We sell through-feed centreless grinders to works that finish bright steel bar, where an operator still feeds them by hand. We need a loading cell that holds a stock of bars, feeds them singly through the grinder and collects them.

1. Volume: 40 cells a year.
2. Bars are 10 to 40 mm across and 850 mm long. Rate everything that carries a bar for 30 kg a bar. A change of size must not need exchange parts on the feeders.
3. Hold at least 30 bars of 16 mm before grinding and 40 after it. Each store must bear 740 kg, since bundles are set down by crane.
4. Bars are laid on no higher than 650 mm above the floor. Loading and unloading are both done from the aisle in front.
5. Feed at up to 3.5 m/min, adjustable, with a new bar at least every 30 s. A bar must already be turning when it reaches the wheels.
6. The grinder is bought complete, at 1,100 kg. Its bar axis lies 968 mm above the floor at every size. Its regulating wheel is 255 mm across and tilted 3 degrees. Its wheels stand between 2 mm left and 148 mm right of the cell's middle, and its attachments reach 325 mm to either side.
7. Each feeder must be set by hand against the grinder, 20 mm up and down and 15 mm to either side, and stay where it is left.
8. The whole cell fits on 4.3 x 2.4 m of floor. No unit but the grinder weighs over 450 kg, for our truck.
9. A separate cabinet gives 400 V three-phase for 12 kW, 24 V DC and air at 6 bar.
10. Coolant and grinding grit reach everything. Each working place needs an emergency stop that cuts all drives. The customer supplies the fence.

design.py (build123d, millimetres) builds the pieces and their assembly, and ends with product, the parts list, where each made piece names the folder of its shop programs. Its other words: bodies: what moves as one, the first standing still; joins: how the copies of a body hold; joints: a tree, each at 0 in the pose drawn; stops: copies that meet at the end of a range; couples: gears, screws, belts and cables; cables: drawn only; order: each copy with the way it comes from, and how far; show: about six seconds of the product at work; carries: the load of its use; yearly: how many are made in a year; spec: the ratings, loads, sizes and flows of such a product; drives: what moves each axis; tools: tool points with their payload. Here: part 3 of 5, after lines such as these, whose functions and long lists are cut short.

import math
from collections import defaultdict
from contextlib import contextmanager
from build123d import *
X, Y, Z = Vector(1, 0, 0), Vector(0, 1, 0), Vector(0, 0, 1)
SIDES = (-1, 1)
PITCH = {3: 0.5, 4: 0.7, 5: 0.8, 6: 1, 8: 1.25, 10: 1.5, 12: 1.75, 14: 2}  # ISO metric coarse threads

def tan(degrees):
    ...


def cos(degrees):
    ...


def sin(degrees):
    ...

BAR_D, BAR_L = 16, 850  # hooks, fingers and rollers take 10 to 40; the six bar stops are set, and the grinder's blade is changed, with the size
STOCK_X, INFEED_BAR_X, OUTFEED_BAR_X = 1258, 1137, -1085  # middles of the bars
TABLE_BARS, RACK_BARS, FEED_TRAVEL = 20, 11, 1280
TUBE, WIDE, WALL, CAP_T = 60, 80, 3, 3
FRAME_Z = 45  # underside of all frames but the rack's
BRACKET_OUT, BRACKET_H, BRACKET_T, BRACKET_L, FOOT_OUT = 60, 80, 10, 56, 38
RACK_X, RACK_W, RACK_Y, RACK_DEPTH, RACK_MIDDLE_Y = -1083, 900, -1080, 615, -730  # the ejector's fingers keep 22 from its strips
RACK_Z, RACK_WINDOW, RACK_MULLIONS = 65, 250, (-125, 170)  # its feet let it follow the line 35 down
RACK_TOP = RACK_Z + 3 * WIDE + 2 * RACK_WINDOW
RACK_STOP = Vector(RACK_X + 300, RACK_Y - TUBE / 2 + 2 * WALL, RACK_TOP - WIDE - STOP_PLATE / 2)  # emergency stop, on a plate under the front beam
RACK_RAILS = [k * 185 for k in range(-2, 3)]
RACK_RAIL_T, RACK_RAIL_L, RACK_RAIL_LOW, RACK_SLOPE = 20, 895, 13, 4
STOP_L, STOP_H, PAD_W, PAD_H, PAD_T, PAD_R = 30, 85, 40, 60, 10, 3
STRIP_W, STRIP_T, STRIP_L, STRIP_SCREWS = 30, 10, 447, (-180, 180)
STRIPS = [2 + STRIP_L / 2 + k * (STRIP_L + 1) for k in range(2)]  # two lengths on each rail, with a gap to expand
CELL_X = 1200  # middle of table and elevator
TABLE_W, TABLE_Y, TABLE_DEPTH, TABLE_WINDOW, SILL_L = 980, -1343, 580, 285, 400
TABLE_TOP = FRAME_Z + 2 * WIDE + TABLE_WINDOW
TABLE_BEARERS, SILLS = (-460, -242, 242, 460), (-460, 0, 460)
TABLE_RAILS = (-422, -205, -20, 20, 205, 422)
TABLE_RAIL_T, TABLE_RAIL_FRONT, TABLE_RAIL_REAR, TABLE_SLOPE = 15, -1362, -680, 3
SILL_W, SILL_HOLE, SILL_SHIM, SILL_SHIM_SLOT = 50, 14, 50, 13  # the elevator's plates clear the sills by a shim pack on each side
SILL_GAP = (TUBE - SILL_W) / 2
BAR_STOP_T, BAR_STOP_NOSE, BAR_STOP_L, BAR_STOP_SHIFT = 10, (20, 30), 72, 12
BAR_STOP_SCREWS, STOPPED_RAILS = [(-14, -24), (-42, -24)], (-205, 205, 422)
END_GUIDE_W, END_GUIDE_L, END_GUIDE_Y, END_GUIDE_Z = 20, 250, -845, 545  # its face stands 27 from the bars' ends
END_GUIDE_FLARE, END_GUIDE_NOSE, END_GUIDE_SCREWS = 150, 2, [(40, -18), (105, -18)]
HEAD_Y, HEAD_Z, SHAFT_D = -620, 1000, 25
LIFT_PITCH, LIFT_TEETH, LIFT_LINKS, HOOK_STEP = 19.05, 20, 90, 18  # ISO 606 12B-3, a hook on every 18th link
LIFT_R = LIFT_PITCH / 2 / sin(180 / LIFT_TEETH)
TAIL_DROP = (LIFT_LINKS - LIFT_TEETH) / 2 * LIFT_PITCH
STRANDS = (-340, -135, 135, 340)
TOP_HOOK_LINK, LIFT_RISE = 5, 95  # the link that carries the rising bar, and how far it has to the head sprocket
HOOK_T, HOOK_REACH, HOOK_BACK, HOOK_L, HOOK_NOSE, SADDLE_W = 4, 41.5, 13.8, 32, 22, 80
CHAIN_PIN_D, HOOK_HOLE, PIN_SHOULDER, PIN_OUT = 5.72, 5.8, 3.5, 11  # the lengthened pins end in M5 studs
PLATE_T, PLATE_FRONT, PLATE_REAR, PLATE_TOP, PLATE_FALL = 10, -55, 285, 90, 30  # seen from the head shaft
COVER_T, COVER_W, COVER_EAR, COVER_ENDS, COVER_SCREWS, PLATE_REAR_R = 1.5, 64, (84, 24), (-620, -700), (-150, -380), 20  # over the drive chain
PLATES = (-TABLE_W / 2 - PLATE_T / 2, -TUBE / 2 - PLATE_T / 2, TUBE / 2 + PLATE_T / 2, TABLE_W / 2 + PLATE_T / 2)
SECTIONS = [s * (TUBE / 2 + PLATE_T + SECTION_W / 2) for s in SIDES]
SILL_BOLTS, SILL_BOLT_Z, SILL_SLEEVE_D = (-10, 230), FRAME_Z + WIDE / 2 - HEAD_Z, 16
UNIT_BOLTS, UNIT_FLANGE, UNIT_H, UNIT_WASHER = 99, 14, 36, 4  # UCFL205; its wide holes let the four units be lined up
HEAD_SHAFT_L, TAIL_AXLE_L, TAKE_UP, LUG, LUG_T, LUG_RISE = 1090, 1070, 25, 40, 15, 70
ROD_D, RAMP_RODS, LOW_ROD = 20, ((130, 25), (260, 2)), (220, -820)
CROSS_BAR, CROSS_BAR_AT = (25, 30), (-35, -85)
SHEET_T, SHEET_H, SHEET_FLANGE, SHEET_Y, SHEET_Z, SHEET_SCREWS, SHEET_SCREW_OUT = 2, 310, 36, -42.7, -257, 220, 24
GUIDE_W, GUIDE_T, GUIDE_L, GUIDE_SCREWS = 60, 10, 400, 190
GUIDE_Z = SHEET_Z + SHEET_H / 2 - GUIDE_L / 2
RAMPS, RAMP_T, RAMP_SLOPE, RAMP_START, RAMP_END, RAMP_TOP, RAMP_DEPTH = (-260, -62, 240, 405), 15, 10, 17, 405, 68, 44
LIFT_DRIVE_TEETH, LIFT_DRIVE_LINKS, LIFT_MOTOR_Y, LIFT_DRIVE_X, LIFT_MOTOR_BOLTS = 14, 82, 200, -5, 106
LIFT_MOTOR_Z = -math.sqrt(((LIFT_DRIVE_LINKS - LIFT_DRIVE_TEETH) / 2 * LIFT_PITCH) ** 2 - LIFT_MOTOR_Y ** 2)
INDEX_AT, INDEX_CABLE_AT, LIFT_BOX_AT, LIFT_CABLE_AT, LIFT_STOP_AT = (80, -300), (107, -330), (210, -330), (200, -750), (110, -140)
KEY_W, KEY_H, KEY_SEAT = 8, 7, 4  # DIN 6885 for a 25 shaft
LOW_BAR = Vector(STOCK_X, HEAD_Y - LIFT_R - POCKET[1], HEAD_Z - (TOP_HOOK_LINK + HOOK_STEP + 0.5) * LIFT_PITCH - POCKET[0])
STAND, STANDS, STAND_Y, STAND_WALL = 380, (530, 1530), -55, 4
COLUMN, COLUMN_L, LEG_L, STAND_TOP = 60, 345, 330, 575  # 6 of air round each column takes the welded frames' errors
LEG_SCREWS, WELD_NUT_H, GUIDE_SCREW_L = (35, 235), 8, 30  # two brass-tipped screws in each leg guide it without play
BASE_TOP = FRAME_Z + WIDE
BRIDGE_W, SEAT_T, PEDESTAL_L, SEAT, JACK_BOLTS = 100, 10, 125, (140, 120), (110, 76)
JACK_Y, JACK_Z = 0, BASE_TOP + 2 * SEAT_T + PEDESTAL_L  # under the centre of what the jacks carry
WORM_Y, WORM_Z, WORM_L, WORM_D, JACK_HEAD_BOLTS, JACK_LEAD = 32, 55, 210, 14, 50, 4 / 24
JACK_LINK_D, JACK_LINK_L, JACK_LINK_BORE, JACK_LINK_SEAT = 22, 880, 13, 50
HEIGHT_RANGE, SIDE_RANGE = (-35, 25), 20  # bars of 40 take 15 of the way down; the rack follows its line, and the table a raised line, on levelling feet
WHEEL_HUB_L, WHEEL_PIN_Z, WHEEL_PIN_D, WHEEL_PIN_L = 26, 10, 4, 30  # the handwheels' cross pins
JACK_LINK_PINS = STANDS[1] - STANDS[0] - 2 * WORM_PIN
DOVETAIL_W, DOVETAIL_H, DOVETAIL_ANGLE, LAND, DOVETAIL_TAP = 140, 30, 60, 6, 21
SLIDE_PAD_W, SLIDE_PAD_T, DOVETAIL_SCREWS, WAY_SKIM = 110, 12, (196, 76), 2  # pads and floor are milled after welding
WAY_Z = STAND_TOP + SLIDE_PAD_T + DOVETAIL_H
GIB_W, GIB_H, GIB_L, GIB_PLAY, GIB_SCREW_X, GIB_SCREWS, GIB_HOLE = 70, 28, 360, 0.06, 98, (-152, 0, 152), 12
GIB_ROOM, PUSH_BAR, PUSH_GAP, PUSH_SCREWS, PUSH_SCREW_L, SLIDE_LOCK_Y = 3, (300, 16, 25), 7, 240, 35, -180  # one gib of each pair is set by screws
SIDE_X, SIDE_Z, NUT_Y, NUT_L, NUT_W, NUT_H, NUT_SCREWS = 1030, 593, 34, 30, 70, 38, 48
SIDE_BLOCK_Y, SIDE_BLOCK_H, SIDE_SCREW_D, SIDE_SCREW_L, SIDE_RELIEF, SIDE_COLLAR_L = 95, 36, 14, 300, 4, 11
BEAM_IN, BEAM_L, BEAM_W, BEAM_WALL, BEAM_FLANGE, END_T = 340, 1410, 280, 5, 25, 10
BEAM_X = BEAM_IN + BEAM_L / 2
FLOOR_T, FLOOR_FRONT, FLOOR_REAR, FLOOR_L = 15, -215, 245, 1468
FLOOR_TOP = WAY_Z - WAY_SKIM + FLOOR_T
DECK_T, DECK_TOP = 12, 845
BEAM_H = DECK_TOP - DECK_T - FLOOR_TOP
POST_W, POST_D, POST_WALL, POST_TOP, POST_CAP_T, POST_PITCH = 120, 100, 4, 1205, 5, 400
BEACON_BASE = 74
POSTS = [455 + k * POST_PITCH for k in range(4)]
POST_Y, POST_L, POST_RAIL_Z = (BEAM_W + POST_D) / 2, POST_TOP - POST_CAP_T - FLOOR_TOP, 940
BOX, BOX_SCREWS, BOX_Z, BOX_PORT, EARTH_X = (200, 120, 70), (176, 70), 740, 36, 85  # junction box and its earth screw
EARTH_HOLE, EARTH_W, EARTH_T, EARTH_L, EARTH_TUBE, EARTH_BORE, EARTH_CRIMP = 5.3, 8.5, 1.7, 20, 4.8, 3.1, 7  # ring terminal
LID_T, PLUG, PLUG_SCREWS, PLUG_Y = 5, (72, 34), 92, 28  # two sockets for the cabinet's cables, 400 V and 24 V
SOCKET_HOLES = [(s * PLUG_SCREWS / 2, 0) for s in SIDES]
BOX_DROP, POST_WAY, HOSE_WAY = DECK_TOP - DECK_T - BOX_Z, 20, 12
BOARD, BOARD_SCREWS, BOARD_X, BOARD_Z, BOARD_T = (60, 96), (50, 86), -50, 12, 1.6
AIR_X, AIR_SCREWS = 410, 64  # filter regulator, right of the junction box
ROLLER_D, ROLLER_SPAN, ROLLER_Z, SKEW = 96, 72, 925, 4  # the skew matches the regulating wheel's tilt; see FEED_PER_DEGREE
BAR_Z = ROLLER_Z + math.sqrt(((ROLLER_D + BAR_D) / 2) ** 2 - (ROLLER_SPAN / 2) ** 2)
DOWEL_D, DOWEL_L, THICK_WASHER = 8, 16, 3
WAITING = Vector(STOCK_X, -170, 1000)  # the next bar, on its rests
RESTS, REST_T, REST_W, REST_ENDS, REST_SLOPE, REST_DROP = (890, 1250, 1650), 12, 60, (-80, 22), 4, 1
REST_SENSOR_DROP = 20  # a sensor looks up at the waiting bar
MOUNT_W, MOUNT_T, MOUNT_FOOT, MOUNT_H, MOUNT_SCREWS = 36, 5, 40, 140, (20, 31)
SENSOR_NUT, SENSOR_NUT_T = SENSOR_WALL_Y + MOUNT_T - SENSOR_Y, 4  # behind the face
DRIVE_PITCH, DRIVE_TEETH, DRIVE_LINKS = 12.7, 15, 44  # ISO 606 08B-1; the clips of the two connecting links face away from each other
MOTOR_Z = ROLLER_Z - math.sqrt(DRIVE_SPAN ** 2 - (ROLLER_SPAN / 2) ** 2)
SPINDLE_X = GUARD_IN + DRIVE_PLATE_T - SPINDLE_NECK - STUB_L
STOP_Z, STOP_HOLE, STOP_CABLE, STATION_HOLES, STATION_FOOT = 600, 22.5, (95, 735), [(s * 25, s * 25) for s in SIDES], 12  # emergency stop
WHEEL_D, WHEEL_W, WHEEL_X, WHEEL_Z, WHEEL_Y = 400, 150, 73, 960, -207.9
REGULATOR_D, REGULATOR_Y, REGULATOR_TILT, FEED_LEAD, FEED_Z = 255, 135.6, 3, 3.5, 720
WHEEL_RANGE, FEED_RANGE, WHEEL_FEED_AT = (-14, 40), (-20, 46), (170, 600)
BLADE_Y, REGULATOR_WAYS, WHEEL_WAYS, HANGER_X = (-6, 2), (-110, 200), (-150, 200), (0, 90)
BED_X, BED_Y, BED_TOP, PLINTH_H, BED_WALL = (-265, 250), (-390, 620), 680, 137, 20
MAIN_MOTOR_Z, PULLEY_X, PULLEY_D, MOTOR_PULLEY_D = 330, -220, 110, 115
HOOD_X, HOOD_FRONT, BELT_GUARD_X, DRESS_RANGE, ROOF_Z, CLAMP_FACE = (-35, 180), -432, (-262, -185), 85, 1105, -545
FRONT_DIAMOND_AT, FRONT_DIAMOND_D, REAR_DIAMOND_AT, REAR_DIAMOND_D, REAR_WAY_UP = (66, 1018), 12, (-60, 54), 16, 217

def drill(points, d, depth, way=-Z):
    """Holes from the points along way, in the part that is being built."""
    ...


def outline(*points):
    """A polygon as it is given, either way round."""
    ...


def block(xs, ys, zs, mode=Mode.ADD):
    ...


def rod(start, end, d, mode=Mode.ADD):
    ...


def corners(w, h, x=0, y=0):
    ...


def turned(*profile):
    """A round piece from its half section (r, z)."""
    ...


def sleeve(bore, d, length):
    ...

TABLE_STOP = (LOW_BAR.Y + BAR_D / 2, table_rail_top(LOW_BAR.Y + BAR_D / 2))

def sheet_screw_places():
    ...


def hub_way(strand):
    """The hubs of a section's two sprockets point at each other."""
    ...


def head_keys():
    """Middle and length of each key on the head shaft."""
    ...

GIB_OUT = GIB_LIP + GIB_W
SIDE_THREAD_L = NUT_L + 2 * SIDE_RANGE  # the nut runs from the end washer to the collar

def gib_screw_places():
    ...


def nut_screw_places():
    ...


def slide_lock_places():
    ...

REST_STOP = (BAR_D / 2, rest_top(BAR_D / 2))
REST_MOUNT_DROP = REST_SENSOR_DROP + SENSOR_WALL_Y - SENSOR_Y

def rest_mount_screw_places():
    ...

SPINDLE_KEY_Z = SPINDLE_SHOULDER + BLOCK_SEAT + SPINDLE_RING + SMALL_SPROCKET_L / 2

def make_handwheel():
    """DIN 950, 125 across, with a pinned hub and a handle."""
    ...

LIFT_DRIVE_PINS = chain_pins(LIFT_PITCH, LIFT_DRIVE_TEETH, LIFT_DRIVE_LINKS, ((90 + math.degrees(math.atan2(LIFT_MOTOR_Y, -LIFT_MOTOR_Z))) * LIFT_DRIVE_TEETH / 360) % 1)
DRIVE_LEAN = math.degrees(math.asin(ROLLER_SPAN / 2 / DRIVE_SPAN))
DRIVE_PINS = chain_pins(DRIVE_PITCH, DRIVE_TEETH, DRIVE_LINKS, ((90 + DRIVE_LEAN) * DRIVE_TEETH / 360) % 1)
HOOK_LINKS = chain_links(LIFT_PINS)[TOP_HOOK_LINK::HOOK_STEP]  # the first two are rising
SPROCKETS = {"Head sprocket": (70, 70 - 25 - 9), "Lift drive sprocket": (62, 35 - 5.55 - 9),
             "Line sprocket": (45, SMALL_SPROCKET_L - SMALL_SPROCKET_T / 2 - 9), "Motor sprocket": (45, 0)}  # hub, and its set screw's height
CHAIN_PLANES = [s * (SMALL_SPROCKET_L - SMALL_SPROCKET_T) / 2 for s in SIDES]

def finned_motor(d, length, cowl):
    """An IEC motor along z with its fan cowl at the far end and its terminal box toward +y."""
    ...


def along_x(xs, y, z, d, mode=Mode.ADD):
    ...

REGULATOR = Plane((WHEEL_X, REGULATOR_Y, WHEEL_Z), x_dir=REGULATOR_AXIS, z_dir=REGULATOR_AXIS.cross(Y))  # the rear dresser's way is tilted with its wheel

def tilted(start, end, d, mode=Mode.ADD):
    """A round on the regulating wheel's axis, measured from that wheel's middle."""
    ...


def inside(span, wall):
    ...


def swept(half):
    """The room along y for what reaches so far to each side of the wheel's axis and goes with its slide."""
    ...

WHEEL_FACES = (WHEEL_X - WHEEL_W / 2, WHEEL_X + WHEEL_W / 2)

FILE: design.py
def make_wheel_spindle():
    with BuildPart() as spindle:
        along_x((PULLEY_X, 239), WHEEL_Y, WHEEL_Z, 70)
        along_x(WHEEL_FACES, WHEEL_Y, WHEEL_Z, 203)
        for x in (WHEEL_FACES[0] - 14, WHEEL_FACES[1]):
            along_x((x, x + 14), WHEEL_Y, WHEEL_Z, 260)
        along_x((PULLEY_X - 20, PULLEY_X + 20), WHEEL_Y, WHEEL_Z, PULLEY_D)
    return spindle.part


def make_main_motor():
    with BuildPart() as motor:
        add(Location(Plane((-180, WHEEL_Y, MAIN_MOTOR_Z), x_dir=Y, z_dir=X)) * finned_motor(260, 390, 110))
        block(inside(HANGER_X, -10), (WHEEL_Y - 70, WHEEL_Y + 70), (MAIN_MOTOR_Z + 90, MAIN_MOTOR_Z + 135))
        along_x((-180, -100), WHEEL_Y, MAIN_MOTOR_Z, 38.1, Mode.SUBTRACT)
    return motor.part


def make_main_rotor():
    with BuildPart() as rotor:
        along_x((PULLEY_X, -101), WHEEL_Y, MAIN_MOTOR_Z, 38)
        along_x((PULLEY_X - 20, PULLEY_X + 20), WHEEL_Y, MAIN_MOTOR_Z, MOTOR_PULLEY_D)
    return rotor.part


def make_main_belt():
    with BuildPart() as belt:
        with BuildSketch(Plane.YZ.offset(PULLEY_X - 18)):
            for t, mode in ((4, Mode.ADD), (0, Mode.SUBTRACT)):
                top, bottom = PULLEY_D / 2 + t, MOTOR_PULLEY_D / 2 + t
                with BuildLine():
                    ThreePointArc((WHEEL_Y - top, WHEEL_Z), (WHEEL_Y, WHEEL_Z + top), (WHEEL_Y + top, WHEEL_Z))
                    Line((WHEEL_Y + top, WHEEL_Z), (WHEEL_Y + bottom, MAIN_MOTOR_Z))
                    ThreePointArc((WHEEL_Y + bottom, MAIN_MOTOR_Z), (WHEEL_Y, MAIN_MOTOR_Z - bottom), (WHEEL_Y - bottom, MAIN_MOTOR_Z))
                    Line((WHEEL_Y - bottom, MAIN_MOTOR_Z), (WHEEL_Y - top, WHEEL_Z))
                make_face(mode=mode)
        extrude(amount=36)
    return belt.part


def make_belt_guard():
    with BuildPart() as guard:
        for wall, mode in ((0, Mode.ADD), (3, Mode.SUBTRACT)):
            r = 85 - wall
            with BuildSketch(Plane.YZ.offset(BELT_GUARD_X[0] + wall)):
                with BuildLine():
                    ThreePointArc((WHEEL_Y + r, WHEEL_Z), (WHEEL_Y, WHEEL_Z + r), (WHEEL_Y - r * cos(20), WHEEL_Z + r * sin(20)))
                    Polyline((WHEEL_Y - r * cos(20), WHEEL_Z + r * sin(20)), (-372 + wall, 760), (-372 + wall, BED_TOP + 1), (WHEEL_Y + r, BED_TOP + 1), (WHEEL_Y + r, WHEEL_Z))
                make_face()
            extrude(amount=BELT_GUARD_X[1] - BELT_GUARD_X[0] - 2 * wall, mode=mode)
        block(BELT_GUARD_X, (WHEEL_Y + 84, -75), (BED_TOP + 1, BED_TOP + 4))  # keeps the belt's way covered
        along_x((PULLEY_X, BELT_GUARD_X[1]), WHEEL_Y, WHEEL_Z, 74, Mode.SUBTRACT)
    return guard.part


def make_work_rest():
    """The blade's 30 degree top leans the bar against the regulating wheel."""
    top = BAR_Z - BAR_D / 2 / cos(30) - 0.03
    with BuildPart() as rest:
        block((-25, 170), (-45, 45), (BED_TOP, 815))
        block((-25, 170), (-14, 14), (815, 875))
        with BuildSketch(Plane.YZ.offset(-20)):
            outline(*[(y, 875) for y in BLADE_Y], *[(y, top - y * tan(30)) for y in BLADE_Y[::-1]])
        extrude(amount=185)
    return rest.part


def make_front_carriage():
    x, z = FRONT_DIAMOND_AT
    with BuildPart() as carriage:
        block((0, 132), (-592, -445), (915.1, 1040))
        fillet(carriage.edges().filter_by(Axis.X).group_by(Axis.Z)[-1], 12)
        block((0, 132), (-592, -575.1), (850, 916))
        block((0, 132), (-561, -459), (915, 1006), Mode.SUBTRACT)
        drill([(x, -445, z)], FRONT_DIAMOND_D + 0.05, 140, -Y)
        rod((x, -592, z), (x, -598, z), 18)  # the dial of the diamond's feed screw
    return carriage.part


def diamond(d, length):
    """A quill with the diamond's point at the origin."""
    return turned((0, 0), (d / 2, d / 2), (d / 2, length), (0, length))


FRONT_POINT = Vector(FRONT_DIAMOND_AT[0], WHEEL_Y - math.sqrt((WHEEL_D / 2) ** 2 - (FRONT_DIAMOND_AT[1] - WHEEL_Z) ** 2), FRONT_DIAMOND_AT[1])
REAR_POINT = REGULATOR.from_local_coords((*REAR_DIAMOND_AT, math.sqrt((REGULATOR_D / 2) ** 2 - REAR_DIAMOND_AT[1] ** 2)))


def make_front_diamond():
    return diamond(FRONT_DIAMOND_D, 174)


def make_rear_diamond():
    return diamond(REAR_DIAMOND_D, 160)


def make_bellows():
    """The way cover, open underneath."""
    start, fold = -129, 374 / 51
    with BuildPart() as cover:
        for k in range(51):
            shrink = 5 * (k % 2)
            block((start + k * fold, start + (k + 1) * fold), (-560 + shrink, -460 - shrink), (915, 1005 - shrink))
        block((start, 245), (-553, -467), (915, 998), Mode.SUBTRACT)
    return cover.part


def make_front_dresser_motor():
    with BuildPart() as motor:
        block((-312, -256), (-545, -475), (905, 975))
        rod((-282, -510, 975), (-282, -510, 1110), 66)
        fillet(motor.edges().sort_by(Axis.Z)[-1], 14)
        along_x((-256, -185), -510, 955, 30)
        along_x((-185, -150), -510, 955, 64)
    return motor.part


def make_regulator_head():
    """On the bed's ways; its roof carries the rear dresser's slideway."""
    with BuildPart() as head:
        block((-150, 240), (75, 510), (BED_TOP + 1, 770))
        block((-113, 220), (75, 400), (770, ROOF_Z))
        fillet(head.edges().filter_by(Axis.X).group_by(Axis.Z)[-1], 10)
        block((-113, 220), (10, 75), (1035, ROOF_Z))  # the wheel's cover
        block((-90, 200), (140, 240), (ROOF_Z, 1130))
        with BuildSketch(Plane.XZ.offset(-250)):
            outline((-213, 1130), (218, 1130), *[(x, WHEEL_Z + REAR_WAY_UP / cos(REGULATOR_TILT) + (x - WHEEL_X) * tan(REGULATOR_TILT)) for x in (218, -213)])
        extrude(amount=120)
        block((WHEEL_FACES[0] - 25, WHEEL_FACES[1] + 25), (18, 290), (800, 1097), Mode.SUBTRACT)  # the wheel's room
        block((-35, 165), (REAR_POINT.Y - 10, REAR_POINT.Y + 10), (1090, 1190), Mode.SUBTRACT)  # slot for the diamond
        for x in REGULATOR_WAYS:
            block((x - 20.05, x + 20.05), (75, 510), (BED_TOP, BED_TOP + 15.05), Mode.SUBTRACT)
        tilted(-170, 160, 50.1, Mode.SUBTRACT)
        rod((WHEEL_X, 380, FEED_Z), (WHEEL_X, 510, FEED_Z), 40, Mode.SUBTRACT)
    return head.part


def make_regulating_wheel():
    with BuildPart() as wheel:
        tilted(-WHEEL_W / 2, WHEEL_W / 2, REGULATOR_D)
        tilted(-WHEEL_W / 2 - 10, WHEEL_W / 2 + 10, 150)
        tilted(-169, 146, 50)
    return wheel.part


def make_regulator_motor():
    with BuildPart() as motor:
        tilted(140, 200, 104)
        tilted(200, 222, 80)
        block((0, 220), (0, 300), (800, 1100), Mode.SUBTRACT)
        tilted(140, 150, 50.1, Mode.SUBTRACT)
    return motor.part


def make_rear_carriage():
    """Its sole lies on z = 0, the diamond's quill on its axis."""
    with BuildPart() as carriage:
        block((-50, 60), (-60, 60), (0.1, 38))
        fillet(carriage.edges().filter_by(Axis.Z), 10)
        rod((0, 0, 38), (0, 0, 78), 50)
        rod((0, 0, 78), (0, 0, 113), 64)  # feed knob
        drill([(0, 0, 0)], REAR_DIAMOND_D + 0.05, 70, Z)
    return carriage.part


def make_rear_dresser_motor():
    with BuildPart() as motor:
        block((-278, -213), (150, 230), (1050, 1175))
        fillet(motor.edges().filter_by(Axis.Z).group_by(Axis.X)[0], 15)
        rod((-245, 190, 1175), (-245, 190, 1265), 62)
        fillet(motor.edges().sort_by(Axis.Z)[-1], 10)
    return motor.part


def feed_screw(x, z, start):
    with BuildPart() as screw:
        rod((x, start, z), (x, BED_Y[1] + 30, z), 20)
        rod((x, BED_Y[1] + 0.1, z), (x, BED_Y[1] + 24, z), 70)  # dial
        add(Location(Plane((x, BED_Y[1] + 22, z), z_dir=Y)) * make_handwheel())
    return screw.part


def make_feed_screw():
    return feed_screw(WHEEL_X, FEED_Z, 440)


def make_wheel_feed_screw():
    return feed_screw(*WHEEL_FEED_AT, swept(25)[0])


def make_feed_nut():
    return sleeve(20.1, 40, 50)


def make_lamp():
    joints = [Vector(-108, -250, 1085), Vector(-202, -250, 1200), Vector(-178, -250, 1235), Vector(37, -250, 1365)]
    with BuildPart() as lamp:
        block((-140, -76), (-240, -176), (1065, 1078))
        rod((-108, -262, 1085), (-108, -200, 1085), 40)
        for a, b, d in zip(joints, joints[1:], (22, 14, 12)):
            rod(a, b, d)
        for joint, r in zip(joints[1:], (16, 15, 26)):
            with Locations(joint):
                Sphere(r)
        shade = Location(Plane(joints[-1] + Vector(30, 5, 88), z_dir=(0.6, -0.15, -0.78)))
        rod(joints[-1], shade.position + Vector(10, -3, -25), 20)
        add(shade * turned((0, -28), (34, -28), (44, -18), (52, 62), (48, 62), (44, 45), (0, 45)))
    return lamp.part


# ---------------------------------------------------------------- Where each copy stands, what it is joined to, and when it goes in

PLACES, BODIES, JOINS, JOINTS, COUPLES, DRIVES, STOPS, CABLES = defaultdict(list), {"frame": []}, [], [], [], [], [], []
STEPS, GROUPS = [[]], []


def at(point, z=Z, x=None):
    """A place with the piece's z and x along the given ways."""
    return Location(Plane(point, z_dir=z, x_dir=x or (Y if abs(z.dot(X)) > 0.9 else X)))


def copy(piece, place, body="frame"):
    PLACES[piece].append(place)
    name = f"{piece}-{len(PLACES[piece])}"
    BODIES.setdefault(body, []).append(name)
    return name


def put(names, way, travel):
    STEPS[-1].append({"put": names, "from": way, "travel": travel})


def fit(piece, places, way, travel, body="frame"):
    """Copies that go in at one step, coming from way."""
    names = [copy(piece, place, body) for place in places]
    put(names, way, travel)
    return names


def join(how, name, *others):
    JOINS.extend([name, other, how] for other in others)


def weld(piece, place, way, travel, *others, body="frame"):
    name, = fit(piece, [place], way, travel, body)
    join("weld", name, *others)
    return name


def screw(piece, points, out, body="frame", x=None):
    """Screws, nuts or washers that bear at the points and come from out."""
    length = float(piece.rpartition("x")[2]) if "x" in piece.rpartition(" ")[2] else 30
    return fit(piece, [at(p, out, x) for p in points], out, length + 3, body)


def reach_in(piece, points, out, path, body="frame"):
    """Screws, nuts or washers whose way in turns a corner; the path leads from their place outward."""
    STEPS[-1].append({"put": [copy(piece, at(p, out), body) for p in points], "path": path})


@contextmanager
def aside(name, way, travel):
    """What is put inside this block is built as a group, which then comes from way."""
    GROUPS.append(name)
    name = f"{name} {GROUPS.count(name)}"
    STEPS.append([])
    yield
    steps = STEPS.pop()
    STEPS[-1].append({"group": name, "steps": steps})
    put(["@" + name], way, travel)


def joint(name, kind, on, point, axis, **more):
    JOINTS.append({"name": name, "type": kind, "on": on, "moves": name, "at": Vector(point), "axis": axis, **more})


def cable(d, finish, body, *points):
    CABLES.append({"d": d, "finish": finish, "through": [[body, Vector(p), way] for p, way in points]})


def brackets(spots):
    """spots: the tube, the point on its face, and the way out of that face."""
    for tube_name, point, out in spots:
        weld("Foot bracket", at(point, Z, out.cross(Z)), out, 70, tube_name)


def feet(spots, lug=Y):
    """The rear feet keep the unit in line with its neighbours under the knocks of the bars; lug: the way their lugs point."""
    under = Vector(spots[0][1]).Z
    places = [Vector(point) + out * FOOT_OUT - Z * under for _, point, out in spots]
    middle = sum(p.Y for p in places) / len(places)
    fit("Foot", [at(p) for p in places if p.Y < middle], -Z, 120)
    fit("Anchor foot", [at(p, Z, lug) for p in places if p.Y > middle], -Z, 120)
    fit("Nut M12", [at(p + Z * (under + BRACKET_T)) for p in places], Z, 75)


def gap_way(place, pins, centre, pitch, teeth):
    """From a sprocket's centre toward a chain pin that lies in one of its gaps."""
    spokes = [(place * Pos(pin)).position - centre for pin in pins]
    return min(spokes, key=lambda spoke: abs(spoke.length - pitch / 2 / sin(180 / teeth))).normalized()


def keyed_sprocket(piece, centre, hub, key, way, travel, body):
    """Slides a sprocket over its key and runs the set screw down on that key."""
    name, = fit(piece, [at(centre, hub, key)], way, travel, body)
    length = 6 if SPROCKETS[piece][0] < 50 else 16
    fit(f"Set screw M6x{length}", [at(centre + hub * SPROCKETS[piece][1] + key * (SHAFT_D / 2 + KEY_H - KEY_SEAT + length), key, hub)], key, length + 6, body)
    return name


def bearings(places, way, inner_body, outer_body, shafts, travel=12, pieces=("Inner ring", "Outer ring")):
    """The turning inner rings are pressed on; the standing outer rings slide into their seats."""
    rings = []
    for place, body, shaft in zip(places, inner_body, shafts):
        rings += [copy(pieces[0], place, body), copy(pieces[1], place, outer_body)]
        join("press", rings[-2], shaft)
    put(rings, way, travel)


def next_name(piece, ahead=1):
    return f"{piece}-{len(PLACES[piece]) + ahead}"


def junction_box(place, body, socket):
    def spots(points, z):
        return [(place * Pos(x, y, z)).position for x, y in points]
    out, along = Plane(place).z_dir, Plane(place).x_dir
    fit("Junction box", [place], out, 90, body)
    fit("Button screw M5x8", [at(p, out, along) for p in spots(corners(*BOX_SCREWS), 3)], out, 90, body)
    fit("Earth lug", [place * Pos(EARTH_X, 0, 3) * Rot(0, 0, 90)], out, 90, body)
    fit("Cap screw M5x10", [place * Pos(EARTH_X, 0, 3 + EARTH_T)], out, 90, body)
    fit("Field board", [place * Pos(BOARD_X, 0, BOARD_Z)], out, 90, body)
    fit("Cap screw M3x8", [at(p, out, along) for p in spots(corners(*BOARD_SCREWS, BOARD_X), BOARD_Z + BOARD_T)], out, 90, body)
    fit("Junction lid", [place * Pos(0, 0, BOX[2])], out, 60, body)
    sockets(socket, [place * Pos(0, s * PLUG_Y, BOX[2] + LID_T) for s in SIDES], body)


def sockets(power, places, body="frame"):
    """One for 400 V, one for 24 V."""
    for piece, place in zip((power, "Signal socket"), places):
        fit(piece, [place], Plane(place).z_dir, 40, body)
        fit("Button screw M5x8", [place * Pos(x, y, 3) for x, y in SOCKET_HOLES], Plane(place).z_dir, 40, body)


def stop_station(place):
    fit("Stop station", [place], Plane(place).z_dir, 80)
    fit("Cap screw M5x20", [place * Pos(x, y, STATION_FOOT) for x, y in STATION_HOLES], Plane(place).z_dir, 60)


def washed(piece, points, out, body="frame", washer="Washer M8", t=1.6):
    """Screws with a washer under each head."""
    screw(washer, points, out, body)
    return screw(piece, [Vector(p) + out * t for p in points], out, body)


def bar_stops(feet, out, body="frame"):
    """feet: where each nose stands, on the side of its rail or rest that looks toward out."""
    stops = fit("Bar stop", [at(foot + out * BAR_STOP_T / 2, X) for foot in feet], out, 30, body)
    washed("Cap screw M8x20", [foot + out * BAR_STOP_T + Vector(0, *p) for foot in feet for p in BAR_STOP_SCREWS], out, body)
    return stops


def bush(d, point, out, wall, body="frame"):
    join("press", *fit(f"Cable bush {d}", [at(point, out)], out, 12, body), wall)


def handwheel(place, shaft, body):
    axis, across = Plane(place).z_dir, Plane(place).x_dir
    wheel, = fit("Handwheel", [place], axis, 220, body)
    join("press", *fit("Cross pin", [place * at((-WHEEL_PIN_L / 2, 0, WHEEL_PIN_Z), X)], across, 80, body), wheel, shaft)

def rack():
    half, spots, posts, beams = (RACK_W - TUBE) / 2, [], {}, {}
    levels = [RACK_Z + WIDE / 2 + k * (WIDE + RACK_WINDOW) for k in range(3)]
    ys = (RACK_Y, RACK_Y + RACK_DEPTH)

    def face(y, out):
        with aside("rack face", out, 80):
            beams[y, 0] = weld("Rack beam", at((RACK_X, y, levels[0])), Z, 100)
            for k in (1, 2):
                mullions = [weld("Rack mullion", at((RACK_X + x, y, levels[k] - (WIDE + RACK_WINDOW) / 2), X, Z), Z, 50, beams[y, k - 1]) for x in RACK_MULLIONS]
                beams[y, k] = weld("Rack beam", at((RACK_X, y, levels[k])), Z, 50, *mullions)
            for s in SIDES:
                posts[y, s] = weld("Rack post", at((RACK_X + s * half, y, (RACK_Z + RACK_TOP - CAP_T) / 2), X, Z), s * X, 50, *[beams[y, k] for k in range(3)])
                weld("Rack cap", at((RACK_X + s * half, y, RACK_TOP - CAP_T / 2)), Z, 30, posts[y, s])
                spots.append((posts[y, s], (RACK_X + s * half, y + out.Y * TUBE / 2, RACK_Z), out))

    with aside("rack", -Y, 900):
        face(ys[0], -Y)
        sides = {(s, k): weld("Rack side", at((RACK_X + s * half, sum(ys) / 2, levels[k]), Z, Y), Y, 50, posts[ys[0], s]) for s in SIDES for k in (0, 2)}
        middle_beam = weld("Rack beam", at((RACK_X, RACK_MIDDLE_Y, levels[2])), Z, 100, sides[-1, 2], sides[1, 2])
        face(ys[1], Y)
        for (s, _), side in sides.items():
            join("weld", side, posts[ys[1], s])
        xs = [RACK_X + x for x in RACK_RAILS]
        rails = [weld("Rack rail", at((x, RACK_Y, RACK_TOP), X), Z, 100, middle_beam, *[beams[y, 2] for y in ys]) for x in xs]
        brackets(spots)
        feet(spots)
        plate = weld("Stop plate", at(RACK_STOP + Y * PLATE_T / 2, -Y), -Z, 60, beams[ys[0], 2])
        bush(POST_WAY, RACK_STOP + Y * PLATE_T, Y, plate)
        stop_station(at(RACK_STOP, -Y))
        slope, up = Vector(0, cos(RACK_SLOPE), sin(RACK_SLOPE)), Vector(0, -sin(RACK_SLOPE), cos(RACK_SLOPE))
        low = Vector(0, RACK_Y + STOP_L / 2, RACK_TOP + RACK_RAIL_LOW)
        middles = [low + slope * d + X * x for d in STRIPS for x in xs]
        strips = fit("Rack strip", [at(middle + up * STRIP_T / 2, up, slope) for middle in middles], Z, 100)
        screw("Countersunk screw M5x16", [middle + slope * d + up * (STRIP_T - 1) for middle in middles for d in STRIP_SCREWS], up)
        pads = fit("Stop pad", [at((x, low.Y + PAD_T / 2, RACK_TOP + STOP_H - PAD_H / 2), Y) for x in xs], Z, 80)
        for pad, rail in zip(pads, rails):
            join("glue", pad, rail)
    first = low + up * (STRIP_T + BAR_D / 2) + slope * (PAD_T + BAR_D / 2 + (STRIP_T + BAR_D / 2) * sin(RACK_SLOPE)) / cos(RACK_SLOPE) + X * OUTFEED_BAR_X
    return [first + slope * k * BAR_D for k in range(RACK_BARS)], strips[:len(xs)]


def table():
    half, posts, beams, spots = (TABLE_W - WIDE) / 2, {}, {}, []
    low, high, ys = FRAME_Z + WIDE / 2, TABLE_TOP - WIDE / 2, (TABLE_Y, TABLE_Y + TABLE_DEPTH)
    caps = defaultdict(list)

    def face(y, out):
        with aside("table face", out, 80):
            beams[y, low] = weld("Table beam", at((CELL_X, y, low)), Z, 100)
            mullion = weld("Table mullion", at((CELL_X, y, (low + high) / 2), X, Z), Z, 50, beams[y, low])
            beams[y, high] = weld("Table beam", at((CELL_X, y, high)), Z, 50, mullion)
            for s in SIDES:
                posts[y, s] = weld("Table post", at((CELL_X + s * half, y, (FRAME_Z + TABLE_TOP - CAP_T) / 2), X, Z), s * X, 50, beams[y, low], beams[y, high])
                caps[s].append(weld("Table cap", at((CELL_X + s * half, y, TABLE_TOP - CAP_T / 2)), Z, 30, posts[y, s]))

    def host(y, x, z):
        return posts[y, 1 if x > 0 else -1] if abs(x) > half - WIDE / 2 else beams[y, z]

    face(ys[0], -Y)
    runs = [(x, low) for x in SILLS] + [(x, high) for x in TABLE_BEARERS]
    sides = [weld("Table side", at((CELL_X + x, sum(ys) / 2, z), Z, Y), Y, 50, host(ys[0], x, z)) for x, z in runs]
    face(ys[1], Y)
    for side, (x, z) in zip(sides, runs):
        join("weld", side, host(ys[1], x, z))
    for x in SILLS:
        sill = weld("Sill", at((CELL_X + x, ys[1] + TUBE / 2 + SILL_L / 2, low), Z, Y), Y, 50, host(ys[1], x, low))
        for y in SILL_BOLTS:
            weld("Sill sleeve", at((CELL_X + x - SILL_W / 2, HEAD_Y + y, low), X), X, 70, sill)
        spots.append((sill, (CELL_X + x, ys[1] + TUBE / 2 + SILL_L, FRAME_Z), Y))
    spots += [(posts[ys[0], s], (CELL_X + s * half, TABLE_Y - TUBE / 2, FRAME_Z), -Y) for s in SIDES]
    rails = [weld("Guide rail" if x == TABLE_RAILS[0] else "Table rail", at((CELL_X + x, TABLE_Y, TABLE_TOP), X), Z, 100,
                  *(caps[math.copysign(1, x)] if abs(x) > half - WIDE / 2 else [beams[y, high] for y in ys])) for x in TABLE_RAILS]
    brackets(spots)
    feet(spots, X)
    for s in SIDES:
        bar_stops([Vector(CELL_X + x + s * TABLE_RAIL_T / 2, *TABLE_STOP) for x in STOPPED_RAILS if x * s > 0], s * X)
    return [LOW_BAR + Vector(0, -cos(TABLE_SLOPE), sin(TABLE_SLOPE)) * k * BAR_D for k in range(1, TABLE_BARS + 1)], rails[1:]


def end_guide():
    guide_x = CELL_X + TABLE_RAILS[0] + TABLE_RAIL_T / 2
    fit("End guide", [at((guide_x, END_GUIDE_Y, END_GUIDE_Z), X)], Z, 100)
    washed("Cap screw M8x35", [(guide_x + END_GUIDE_W, END_GUIDE_Y + y, END_GUIDE_Z + z) for y, z in END_GUIDE_SCREWS], X)


LIFT_BOX = at(Vector(CELL_X, HEAD_Y, HEAD_Z) + Vector(TABLE_W / 2 + PLATE_T, *LIFT_BOX_AT), X, Z)


def elevator():
    head = Vector(CELL_X, HEAD_Y, HEAD_Z)
    tail, motor = head - Z * TAIL_DROP, head + Vector(0, LIFT_MOTOR_Y, LIFT_MOTOR_Z)
    rods = (*RAMP_RODS, LOW_ROD)
    drive_chain = at(head + X * LIFT_DRIVE_X, X, (motor - head).normalized())
    motor_key = gap_way(drive_chain, LIFT_DRIVE_PINS, motor + X * LIFT_DRIVE_X, LIFT_PITCH, LIFT_DRIVE_TEETH)
    sprockets, idlers = {}, {}

    def spot(x, yz):
        return head + Vector(x, *yz)

    def bearing_unit(x, out):
        ring = copy("Bearing unit ring", at(head + X * x, out, Z), "elevator")
        put([copy("Bearing unit", at(head + X * x, out, Z)), ring], out, 60)
        join("clamp", ring, shaft)
        washed("Bolt M10x30", [spot(x, (0, k * UNIT_BOLTS / 2)) + out * UNIT_FLANGE for k in SIDES], out, "frame", "Thick washer M10", UNIT_WASHER)

    def sheet_screws(x, out):
        reach_in("Button screw M6x12", [spot(x, p) for p in sheet_screw_places()], out, [out * 240, Y * 400])

    def lug(face, out, plate):
        weld("Take-up lug", at(tail + X * face + out * LUG / 2 + Z * LUG_RISE), out, 60, plate)

    def take_up(face, out):
        """A screw beside each plate, so that every chain has one next to it."""
        fit("Nut M10", [at(tail + X * face + out * LUG / 2 + Z * (LUG_RISE + LUG_T / 2))], Z, 30)
        screw("Bolt M10x100", [tail + X * face + out * LUG / 2 + Z * (SHAFT_D / 2 + 100)], Z)

    def collar(x, out, facing=1):
        name, = fit("Axle collar", [at(tail + X * x, out * facing)], out, 600)
        join("clamp", name, axle)

    with aside("elevator frame", Z, 700):
        shaft, = fit("Head shaft", [at(head)], Z, 50, "elevator")
        key_z = SHAFT_D / 2 - KEY_SEAT
        fit("Key 8x7x32", [at(spot(head_keys()[-1][0], (0, key_z)))], Z, 20, "elevator")
        driven = keyed_sprocket("Lift drive sprocket", head + X * LIFT_DRIVE_X, X, Z, X, 620, "elevator")
        for s, middle, section in zip(SIDES, PLATES[1:3], SECTIONS):
            face, out = middle + s * PLATE_T / 2, s * X
            with aside("elevator section", out, 620):
                plate, = fit("Middle plate", [at(head + X * middle, X)], Z, 50)
                lug(face, out, plate)
                for way in (LIFT_CABLE_AT, INDEX_CABLE_AT):
                    bush(POST_WAY, spot(face, way), out, plate)
                bearing_unit(face, out)
                if s < 0:
                    case, output = copy("Lift gearmotor", at(motor + X * face, X)), copy("Lift output shaft", at(motor + X * face, X, motor_key), "lift motor")
                    put([case, output], out, 120)
                    washed("Bolt M10x25", [motor + Vector(face + PLATE_T, *p) for p in corners(LIFT_MOTOR_BOLTS, LIFT_MOTOR_BOLTS)], X, "frame", "Washer M10", 2)
                    driver = keyed_sprocket("Lift drive sprocket", motor + X * LIFT_DRIVE_X, X, motor_key, X, 60, "lift motor")
                else:
                    fit("Index sensor", [at(spot(face + SENSOR_NUT + SENSOR_NUT_T, INDEX_AT), -X)], X, 70)  # its short range takes in the hooks, and not the slats
                fit("Cross rod", [at(spot(section, p)) for p in rods], out, 100)
                fit("Cross bar", [at(spot(section, CROSS_BAR_AT))], out, 100)
                screw("Cap screw M10x30", [spot(face - s * PLATE_T, p) for p in (*rods, CROSS_BAR_AT)], -out)
                with aside("back sheet", -Y, 120):
                    strands = [x for x in STRANDS if x * s > 0]
                    fit("Back sheet", [at(spot(section, (SHEET_Y, SHEET_Z)), Y, s * Z)], Y, 50)
                    fit("Chain guide", [at(spot(x, (SHEET_Y - GUIDE_T / 2, GUIDE_Z)), -Y, Z) for x in strands], -Y, 30)
                    spots = [spot(x, (SHEET_Y, SHEET_Z + k * GUIDE_SCREWS / 2)) for x in strands for k in SIDES]
                    screw("Countersunk screw M5x16", [p - Y * (GUIDE_T - 1) for p in spots], -Y)
                    screw("Nut M5", [p + Y * SHEET_T for p in spots], Y)
                sheet_screws(face + s * SHEET_T, out)
        axle, = fit("Tail axle", [at(tail)], X, 700)
        for s, outer in zip(SIDES, PLATES[::3]):
            out = s * X
            collar(s * (TUBE / 2 + PLATE_T), out)
            take_up(s * (TUBE / 2 + PLATE_T), out)
            for x in sorted((x for x in STRANDS + RAMPS if x * s > 0), key=abs):
                if x in RAMPS:
                    fit("Ramp", [at(head + X * x, X)], out, 520)
                    screw("Set screw M6x10", [spot(x, RAMP_RODS[0]) - Z * (ROD_D / 2 + 10)], -Z)
                    continue
                hub, body = hub_way(x) * X, f"tail sprocket {STRANDS.index(x) + 1}"
                fit("Key 8x7x50", [at(spot(head_keys()[STRANDS.index(x)][0], (0, key_z)))], Z, 20, "elevator")
                sprockets[x] = keyed_sprocket("Head sprocket", head + X * x, hub, Z, out, 520, "elevator")
                middle = x + hub_way(x) * 10
                collar(middle - s * 35.3, out, -1)
                idlers[x], = fit("Tail sprocket", [at(tail + X * x, hub, Z)], out, 520, body)
                collar(middle + s * 35.3, out)
                joint(body, "hinge", "frame", tail + X * x, X)
            face = outer + s * PLATE_T / 2
            with aside("outer plate", out, 220):
                plate, = fit("Left plate" if s < 0 else "Right plate", [at(head + X * outer, X)], Z, 50)
                lug(face, out, plate)
                bearing_unit(face, out)
                if s > 0:
                    junction_box(LIFT_BOX, "frame", "Lift socket")
                    for d, way in ((BOX_PORT, LIFT_BOX_AT), (POST_WAY, LIFT_STOP_AT)):
                        bush(d, spot(face - PLATE_T, way), -X, plate)
                    stop_station(at(spot(face, LIFT_STOP_AT), X))
            screw("Cap screw M10x30", [spot(face, p) for p in (*rods, CROSS_BAR_AT)], out)
            sheet_screws(face - s * (PLATE_T + SHEET_T), -out)
            take_up(face, out)
    shims = [copy("Sill shim", at(spot(x + k * PLATE_T / 2, (y, SILL_BOLT_Z)), k * X, Y)) for x, k in zip(PLATES, (1, 1, -1, -1)) for y in SILL_BOLTS]
    STEPS[-1].append({"put": shims, "path": [-Y * 70, Z * 70]})
    for x, out, bolt in ((PLATES[0], -X, "Bolt M10x80"), (PLATES[2], X, "Bolt M10x100"), (PLATES[3], X, "Bolt M10x80")):
        heads, grip = [spot(x, (y, SILL_BOLT_Z)) + out * PLATE_T / 2 for y in SILL_BOLTS], PLATE_T + SILL_GAP + SILL_W
        washed(bolt, heads, out, "frame", "Thick washer M10", UNIT_WASHER)
        if x == PLATES[2]:
            washed("Nut M10", [p - out * (grip + SILL_GAP + PLATE_T) for p in heads], -out, "frame", "Thick washer M10", UNIT_WASHER)
        else:
            screw("Nut M10", [p - out * grip for p in heads], -out)
    name = copy("Lift drive chain", drive_chain)
    STEPS[-1].append({"put": [name], "in_place": "wound"})
    COUPLES.append({"follows": "lift motor", "drive": "elevator", "between": [driver, driven], "belt": name})
    fit("Chain cover", [at(head, X)], Z, 800)
    for y, out in ((PLATE_FRONT, -Y), (PLATE_REAR, Y)):
        screw("Button screw M5x12", [spot(x, (y, z)) + out * COVER_T for x in PLATES[1:3] for z in COVER_SCREWS], out)
    hooks = defaultdict(list)
    for k, x in enumerate(STRANDS):
        place = at(head + X * x, -X, -Z)
        name, rising = copy("Lift chain", place), copy("Rising hook links", place, "hooks")
        STEPS[-1].append({"put": [name, rising], "in_place": "wound"})
        COUPLES.append({"follows": f"tail sprocket {k + 1}", "drive": "elevator", "between": [idlers[x], sprockets[x]], "belt": name})
        for s in SIDES:
            names = [copy("Hook", place * link * Pos(0, 0, s * (SADDLE_W + HOOK_T) / 2), "hooks" if n < 2 else "frame") for n, link in enumerate(HOOK_LINKS)]
            STEPS[-1].append({"put": names[:2], "path": [-s * X * (PIN_OUT + 1), Z * 600]})
            put(names[2:], -s * X, PIN_OUT + 1)
            put([copy("Lock nut M5", place * link * at((side * LIFT_PITCH / 2, 0, s * (SADDLE_W / 2 + HOOK_T)), s * Z), "hooks" if n < 2 else "frame")
                 for n, link in enumerate(HOOK_LINKS) for side in SIDES], -s * X, PIN_OUT - HOOK_T + 1)
            if abs(PLACES["Hook"][-1].position.X - STOCK_X) < BAR_L / 2:
                for n, hook in enumerate(names):
                    hooks[n].append(hook)
    joint("elevator", "hinge", "frame", head, -X)
    joint("lift motor", "hinge", "frame", motor, -X)
    # The hooks go round with their chains without end, 1.06 mm to a degree of the head shaft, which drives and holds them through those chains.
    joint("hooks", "slide", "frame", LOW_BAR, Z, range=[0, LIFT_RISE])
    COUPLES.append({"follows": "hooks", "drive": "elevator", "ratio": math.radians(LIFT_R), "between": [rising, sprockets[x]], "belt": name})
    DRIVES.append({"joint": "elevator", "by": [case, output], "rated": 150, "peak": 190, "speed": 84, "brake": True})  # the reducer gives 190; its clutch slips from 150
    return hooks


def stands(s, line):
    """Base, jacks and upper frame of one line; s is 1 for the infeed and -1 for the outfeed."""
    riser, wheel, reach = f"{line} height", f"{line} height wheel", (STAND - WIDE) / 2
    middles, ways = [Vector(s * x, STAND_Y, 0) for x in STANDS], (-Y, X, Y, -X)
    between = (middles[0] + middles[1]) / 2

    def ring(piece, middle, z, body):
        tubes = []
        for out in ways:
            tubes.append(weld(piece, at(middle + out * reach + Z * z, Z, Z.cross(out)), Z, 100, *tubes[-1:], body=body))
        join("weld", tubes[0], tubes[-1])
        return tubes

    def facing(rings, k):
        return rings[k][ways.index(s * X * (1 - 2 * k))]

    rings = [ring("Base tube", middle, FRAME_Z + WIDE / 2, "frame") for middle in middles]
    weld("Stand tie", at(between + Z * (FRAME_Z + WIDE / 2)), Z, 100, facing(rings, 0), facing(rings, 1))
    spots = []
    for middle, tubes in zip(middles, rings):
        bridge = weld("Jack bridge", at((middle.X, JACK_Y, BASE_TOP + SEAT_T / 2)), Z, 30, tubes[1], tubes[3])
        pedestal = weld("Pedestal", at((middle.X, JACK_Y, BASE_TOP + SEAT_T + PEDESTAL_L / 2), X, Z), Z, 30, bridge)
        weld("Jack seat", at((middle.X, JACK_Y, JACK_Z - SEAT_T / 2)), Z, 30, pedestal)
        for x, y in corners(2 * reach, 2 * reach):
            side = tubes[1 if x > 0 else 3]
            weld("Column", at(middle + Vector(x, y, BASE_TOP + COLUMN_L / 2), X, Z), Z, 30, side, tubes[2 if y > 0 else 0])
            if y > 0 and middle is middles[1]:  # the outer stand's rear feet lie behind it, under the posts
                spots.append((tubes[2], middle + Vector(x, STAND / 2, FRAME_Z), Y))
            else:
                spots.append((side, middle + Vector(math.copysign(STAND / 2, x), y, FRAME_Z), X * math.copysign(1, x)))
    brackets(spots)
    feet(spots)

    jack_at = Y * (JACK_Y - STAND_Y)
    worm_at = jack_at + Vector(0, -WORM_Y, JACK_Z + WORM_Z)
    with aside("jacks", Z, 350):
        link, = fit("Jack link", [at(between + worm_at)], Z, 30, wheel)
        jacks = []
        for middle, k in zip(middles, SIDES):
            jacks.append([copy("Jack housing", at(middle + jack_at + Z * JACK_Z, Z, -X)), copy("Jack worm", at(middle + worm_at, s * X), wheel),
                          copy("Jack spindle", at(middle + jack_at + Z * STAND_TOP), riser)])
            put(jacks[-1], s * k * X, 80)
        for k, jack in zip(SIDES, jacks):
            join("press", *fit("Link pin", [at(between + worm_at + Vector(s * k * JACK_LINK_PINS / 2, -JACK_LINK_D / 2, 0), Y)], Y, 30, wheel), link, jack[1])
        handwheel(at(middles[1] + worm_at + s * X * (WORM_L / 2 - WHEEL_HUB_L), s * X), jacks[1][1], wheel)
    screw("Cap screw M8x20", [middle + jack_at + Vector(*p, JACK_Z + 12) for middle in middles for p in corners(*JACK_BOLTS)], Z)

    guides = []
    with aside("upper frame", Z, 300):
        rings = [ring("Crown tube", middle, STAND_TOP - TUBE / 2, riser) for middle in middles]
        ties = [weld("Stand tie", at(between + Vector(0, k * (STAND - TUBE) / 2, STAND_TOP - TUBE / 2)), Z, 100, facing(rings, 0), facing(rings, 1), body=riser) for k in SIDES]
        for middle, tubes in zip(middles, rings):
            for x, y in corners(2 * reach, 2 * reach):
                # The four end legs guide the frame across the line, the four middle ones along it
                foot = middle + Vector(x, y, STAND_TOP - TUBE - LEG_L)
                along, across = X * math.copysign(1, x), Y * math.copysign(1, y)
                way, away = (along, across) if along.dot(between - middle) > 0 else (-across, along)
                guides.append((foot, way, away))
                leg = weld("Leg", at(foot + Z * LEG_L / 2, Z.cross(way), Z), -Z, 30, tubes[1 if x > 0 else 3], tubes[2 if y > 0 else 0], body=riser)
                for z in LEG_SCREWS:
                    weld("Weld nut", at(foot + Z * z + way * WIDE / 2, way), way, 20, leg, body=riser)
            weld("Slide pad", at(middle + Z * STAND_TOP, Z, Y), Z, 60, tubes[0], tubes[2], body=riser)
        weld("Side block", at((s * SIDE_X, SIDE_BLOCK_Y, SIDE_Z), Y), Z, 60, ties[1], body=riser)
        fit("Dovetail", [at(middle + Z * (STAND_TOP + SLIDE_PAD_T), Z, Y) for middle in middles], Z, 60, riser)
        screw("Cap screw M8x30", [middle + Vector(x, y, STAND_TOP) for middle in middles for y, x in corners(*DOVETAIL_SCREWS)], -Z, riser)
    reach_in("Cap screw M8x40", [middle + jack_at + Vector(k * JACK_HEAD_BOLTS / 2, 0, STAND_TOP - 12) for middle in middles for k in SIDES], -Z, [-Z * 90, -Y * 320], riser)
    for foot, way, away in guides:
        for piece, out in (("Guide screw", COLUMN / 2 + GUIDE_SCREW_L), ("Nut M10", WIDE / 2 + WELD_NUT_H)):
            reach_in(piece, [foot + Z * z + way * out for z in LEG_SCREWS], way, [way * 35, away * 200], riser)
    joint(riser, "slide", "frame", middles[0] + Z * STAND_TOP, Z, range=list(HEIGHT_RANGE), holds_by=jacks[0][::2])
    joint(wheel, "hinge", "frame", between + worm_at, X, range=[360 * end / JACK_LEAD for end in HEIGHT_RANGE], holds_by=jacks[0][:2])
    COUPLES.append({"follows": riser, "drive": wheel, "ratio": JACK_LEAD / 360, "between": jacks[0][:0:-1], "unit": True})


def line_box(s):
    return at((s * BEAM_X, BEAM_W / 2, BOX_Z), Y)


REST_MOUNT = Vector(RESTS[1] - REST_T / 2, WAITING.Y, WAITING.Z - REST_MOUNT_DROP)
REST_SENSOR = Vector(REST_MOUNT.X - (BAR_Z - DECK_TOP), WAITING.Y, WAITING.Z - REST_SENSOR_DROP)


def beam(s, line):
    """The side screw, and the welded beam on its gibs."""
    riser, body, wheel = f"{line} height", f"{line} side", f"{line} side wheel"
    start = Vector(s * SIDE_X, NUT_Y - SIDE_THREAD_L / 2, SIDE_Z)
    with aside("side screw", -Y, 230):
        spindle, = fit("Side screw", [at(start, Y)], Z, 30, wheel)
        nut, = fit("Side nut", [at((s * SIDE_X, NUT_Y, SIDE_Z), -Y)], -Y, 70, body)
        washer, = screw("Thick washer M6", [start], -Y, wheel)
        screw("Cap screw M6x12", [start - Y * THICK_WASHER], -Y, wheel)
        collar, = fit("Screw collar", [at(start + Y * SIDE_THREAD_L, Y)], Y, 240, wheel)
        join("clamp", collar, spindle)
    join("clamp", *fit("Screw collar", [at((s * SIDE_X, SIDE_BLOCK_Y + NUT_L / 2 + 0.1, SIDE_Z), Y)], Y, 220, wheel), spindle)
    handwheel(at(start + Y * (SIDE_SCREW_L - WHEEL_HUB_L), Y), spindle, wheel)

    set_gibs = [(Vector(s * (x - k * GIB_OUT), 0, FLOOR_TOP - FLOOR_T - PUSH_BAR[2] / 2), -s * k * X) for x, k in zip(STANDS, SIDES)]
    with aside("beam", Z, 100):
        floor, = fit("Beam floor" if s > 0 else "Outfeed floor", [at((s * BEAM_X, 0, FLOOR_TOP - FLOOR_T / 2))], Z, 30, body)
        for gib, way in set_gibs:
            weld("Push bar", at(gib + way * (PUSH_GAP + PUSH_BAR[1] / 2), Z, Y), -Z, 40, floor, body=body)
        walls = [weld(piece, at((s * BEAM_X, k * BEAM_W / 2, FLOOR_TOP + BEAM_H), -k * Y, -k * X), Z, 30, floor, body=body) for piece, k in zip(("Front wall", "Rear wall"), SIDES)]
        for piece, k in zip(("Inner end", "Outer end"), SIDES):
            weld(piece, at((s * (BEAM_X + k * (BEAM_L - END_T) / 2), 0, FLOOR_TOP), X), s * k * X, 90, floor, *walls, body=body)
        posts = [weld("Post", at((s * x, POST_Y, FLOOR_TOP + POST_L / 2), X, Z), Y, 120, floor, walls[1], body=body) for x in POSTS]
        for x, left, right in zip(POSTS, posts, posts[1:]):
            weld("Post rail", at((s * (x + POST_PITCH / 2), POST_Y, POST_RAIL_Z)), Y, 120, left, right, body=body)
        for x, post in zip(POSTS, posts):
            weld("Beacon cap" if x == POSTS[-1] else "Post cap", at((s * x, POST_Y, POST_TOP - POST_CAP_T / 2)), Z, 30, post, body=body)
        for x in RESTS if s > 0 else ():
            weld("Bar rest", at((x, WAITING.Y, WAITING.Z), X), -Y, 100, walls[0], floor, body=body)
    for k in SIDES:
        fit("Gib", [at((s * x, 0, WAY_Z), Z, -k * Y) for x in STANDS], -Y, 450, body)
    for piece, under in (("Washer M10", 0), ("Cap screw M10x40", 2)):
        reach_in(piece, [(s * (BEAM_X + x), y, WAY_Z - GIB_H - under) for x, y in gib_screw_places()], -Z, [-Z * 120, -Y * 430], body)
    for gib, way in set_gibs:
        tips = [gib + k * Y * PUSH_SCREWS / 2 for k in SIDES]
        screw("Set screw M8x35", [p + way * PUSH_SCREW_L for p in tips], way, body)
        screw("Nut M8", [p + way * (PUSH_GAP + PUSH_BAR[1]) for p in tips], way, body, Y)
    screw("Guide screw", [(s * (BEAM_X + x), y, WAY_Z + GUIDE_SCREW_L) for x, y in slide_lock_places()], Z, body)
    fit("Cap screw M8x30", [at((s * (BEAM_X + x), y, FLOOR_TOP)) for x, y in nut_screw_places()], Z, 260, body)
    put([copy(piece, at((s * POSTS[-1], POST_Y, POST_TOP + z)), body) for piece, z in (("Beacon base", 0), ("Beacon lens", BEACON_BASE))], Z, 40)
    for x, post in list(zip(POSTS, posts))[2:]:
        for k in SIDES:
            bush(POST_WAY, (s * x + k * POST_W / 2, POST_Y, BOX_Z), k * X, post, body)
    for d, x in ((BOX_PORT, 0), (HOSE_WAY, AIR_X)):
        name = copy(f"Cable bush {d}", at((s * BEAM_X + x, BEAM_W / 2 - BEAM_WALL, BOX_Z), -Y), body)
        STEPS[-1].append({"put": [name], "path": [-Y * 60, Z * 260]})
        join("press", name, walls[1])
    bush(HOSE_WAY, (s * BEAM_X, -BEAM_W / 2, BOX_Z), -Y, walls[0], body)
    junction_box(line_box(s), body, "Supply socket")
    if s > 0:
        bar_stops([WAITING + Vector(x - WAITING.X + REST_T / 2, *REST_STOP) for x in RESTS], X, body)
        fit("Sensor mount", [at(REST_MOUNT, -Z, -Y)], -X, 40, body)
        screw("Button screw M5x16", [(REST_MOUNT.X - MOUNT_T, WAITING.Y + y, WAITING.Z + z) for y, z in rest_mount_screw_places()], -X, body)
        fit("Sensor", [at(REST_SENSOR, -Z)], -Z, 70, body)
    fit("Filter regulator", [line_box(s) * Pos(AIR_X, 0, 0)], Y, 120, body)
    fit("Button screw M5x8", [line_box(s) * Pos(AIR_X + k * AIR_SCREWS / 2, 0, 3) for k in SIDES], Y, 120, body)
    turns = 360 * SIDE_RANGE / PITCH[SIDE_SCREW_D]
    joint(body, "slide", riser, (s * STANDS[0], 0, WAY_Z - DOVETAIL_H / 2), Y, range=[-SIDE_RANGE, SIDE_RANGE], holds_by=[nut, spindle])
    joint(wheel, "hinge", riser, start, Y, range=[-turns, turns], holds_by=[nut, spindle])
    COUPLES.append({"follows": body, "drive": wheel, "ratio": -PITCH[SIDE_SCREW_D] / 360, "between": [nut, spindle]})
    STOPS.extend([{"joint": wheel, "at": turns, "between": [nut, washer]}, {"joint": wheel, "at": -turns, "between": [nut, collar]}])


def row_chain(s, k):
    """The place of the chain that drives the front (k = -1) or the rear row, its spindle's centre, and the way of that spindle's key."""
    x = s * (SPINDLE_X + SPINDLE_KEY_Z + k * CHAIN_PLANES[1])
    place, centre = at((x, 0, MOTOR_Z), -k * X, Vector(0, k * sin(DRIVE_LEAN), cos(DRIVE_LEAN))), Vector(x, k * ROLLER_SPAN / 2, ROLLER_Z)
    return place, centre, gap_way(place, DRIVE_PINS, centre, DRIVE_PITCH, DRIVE_TEETH)


def row_body(line, k):
    return f"{line} {'front' if k < 0 else 'rear'} shaft"
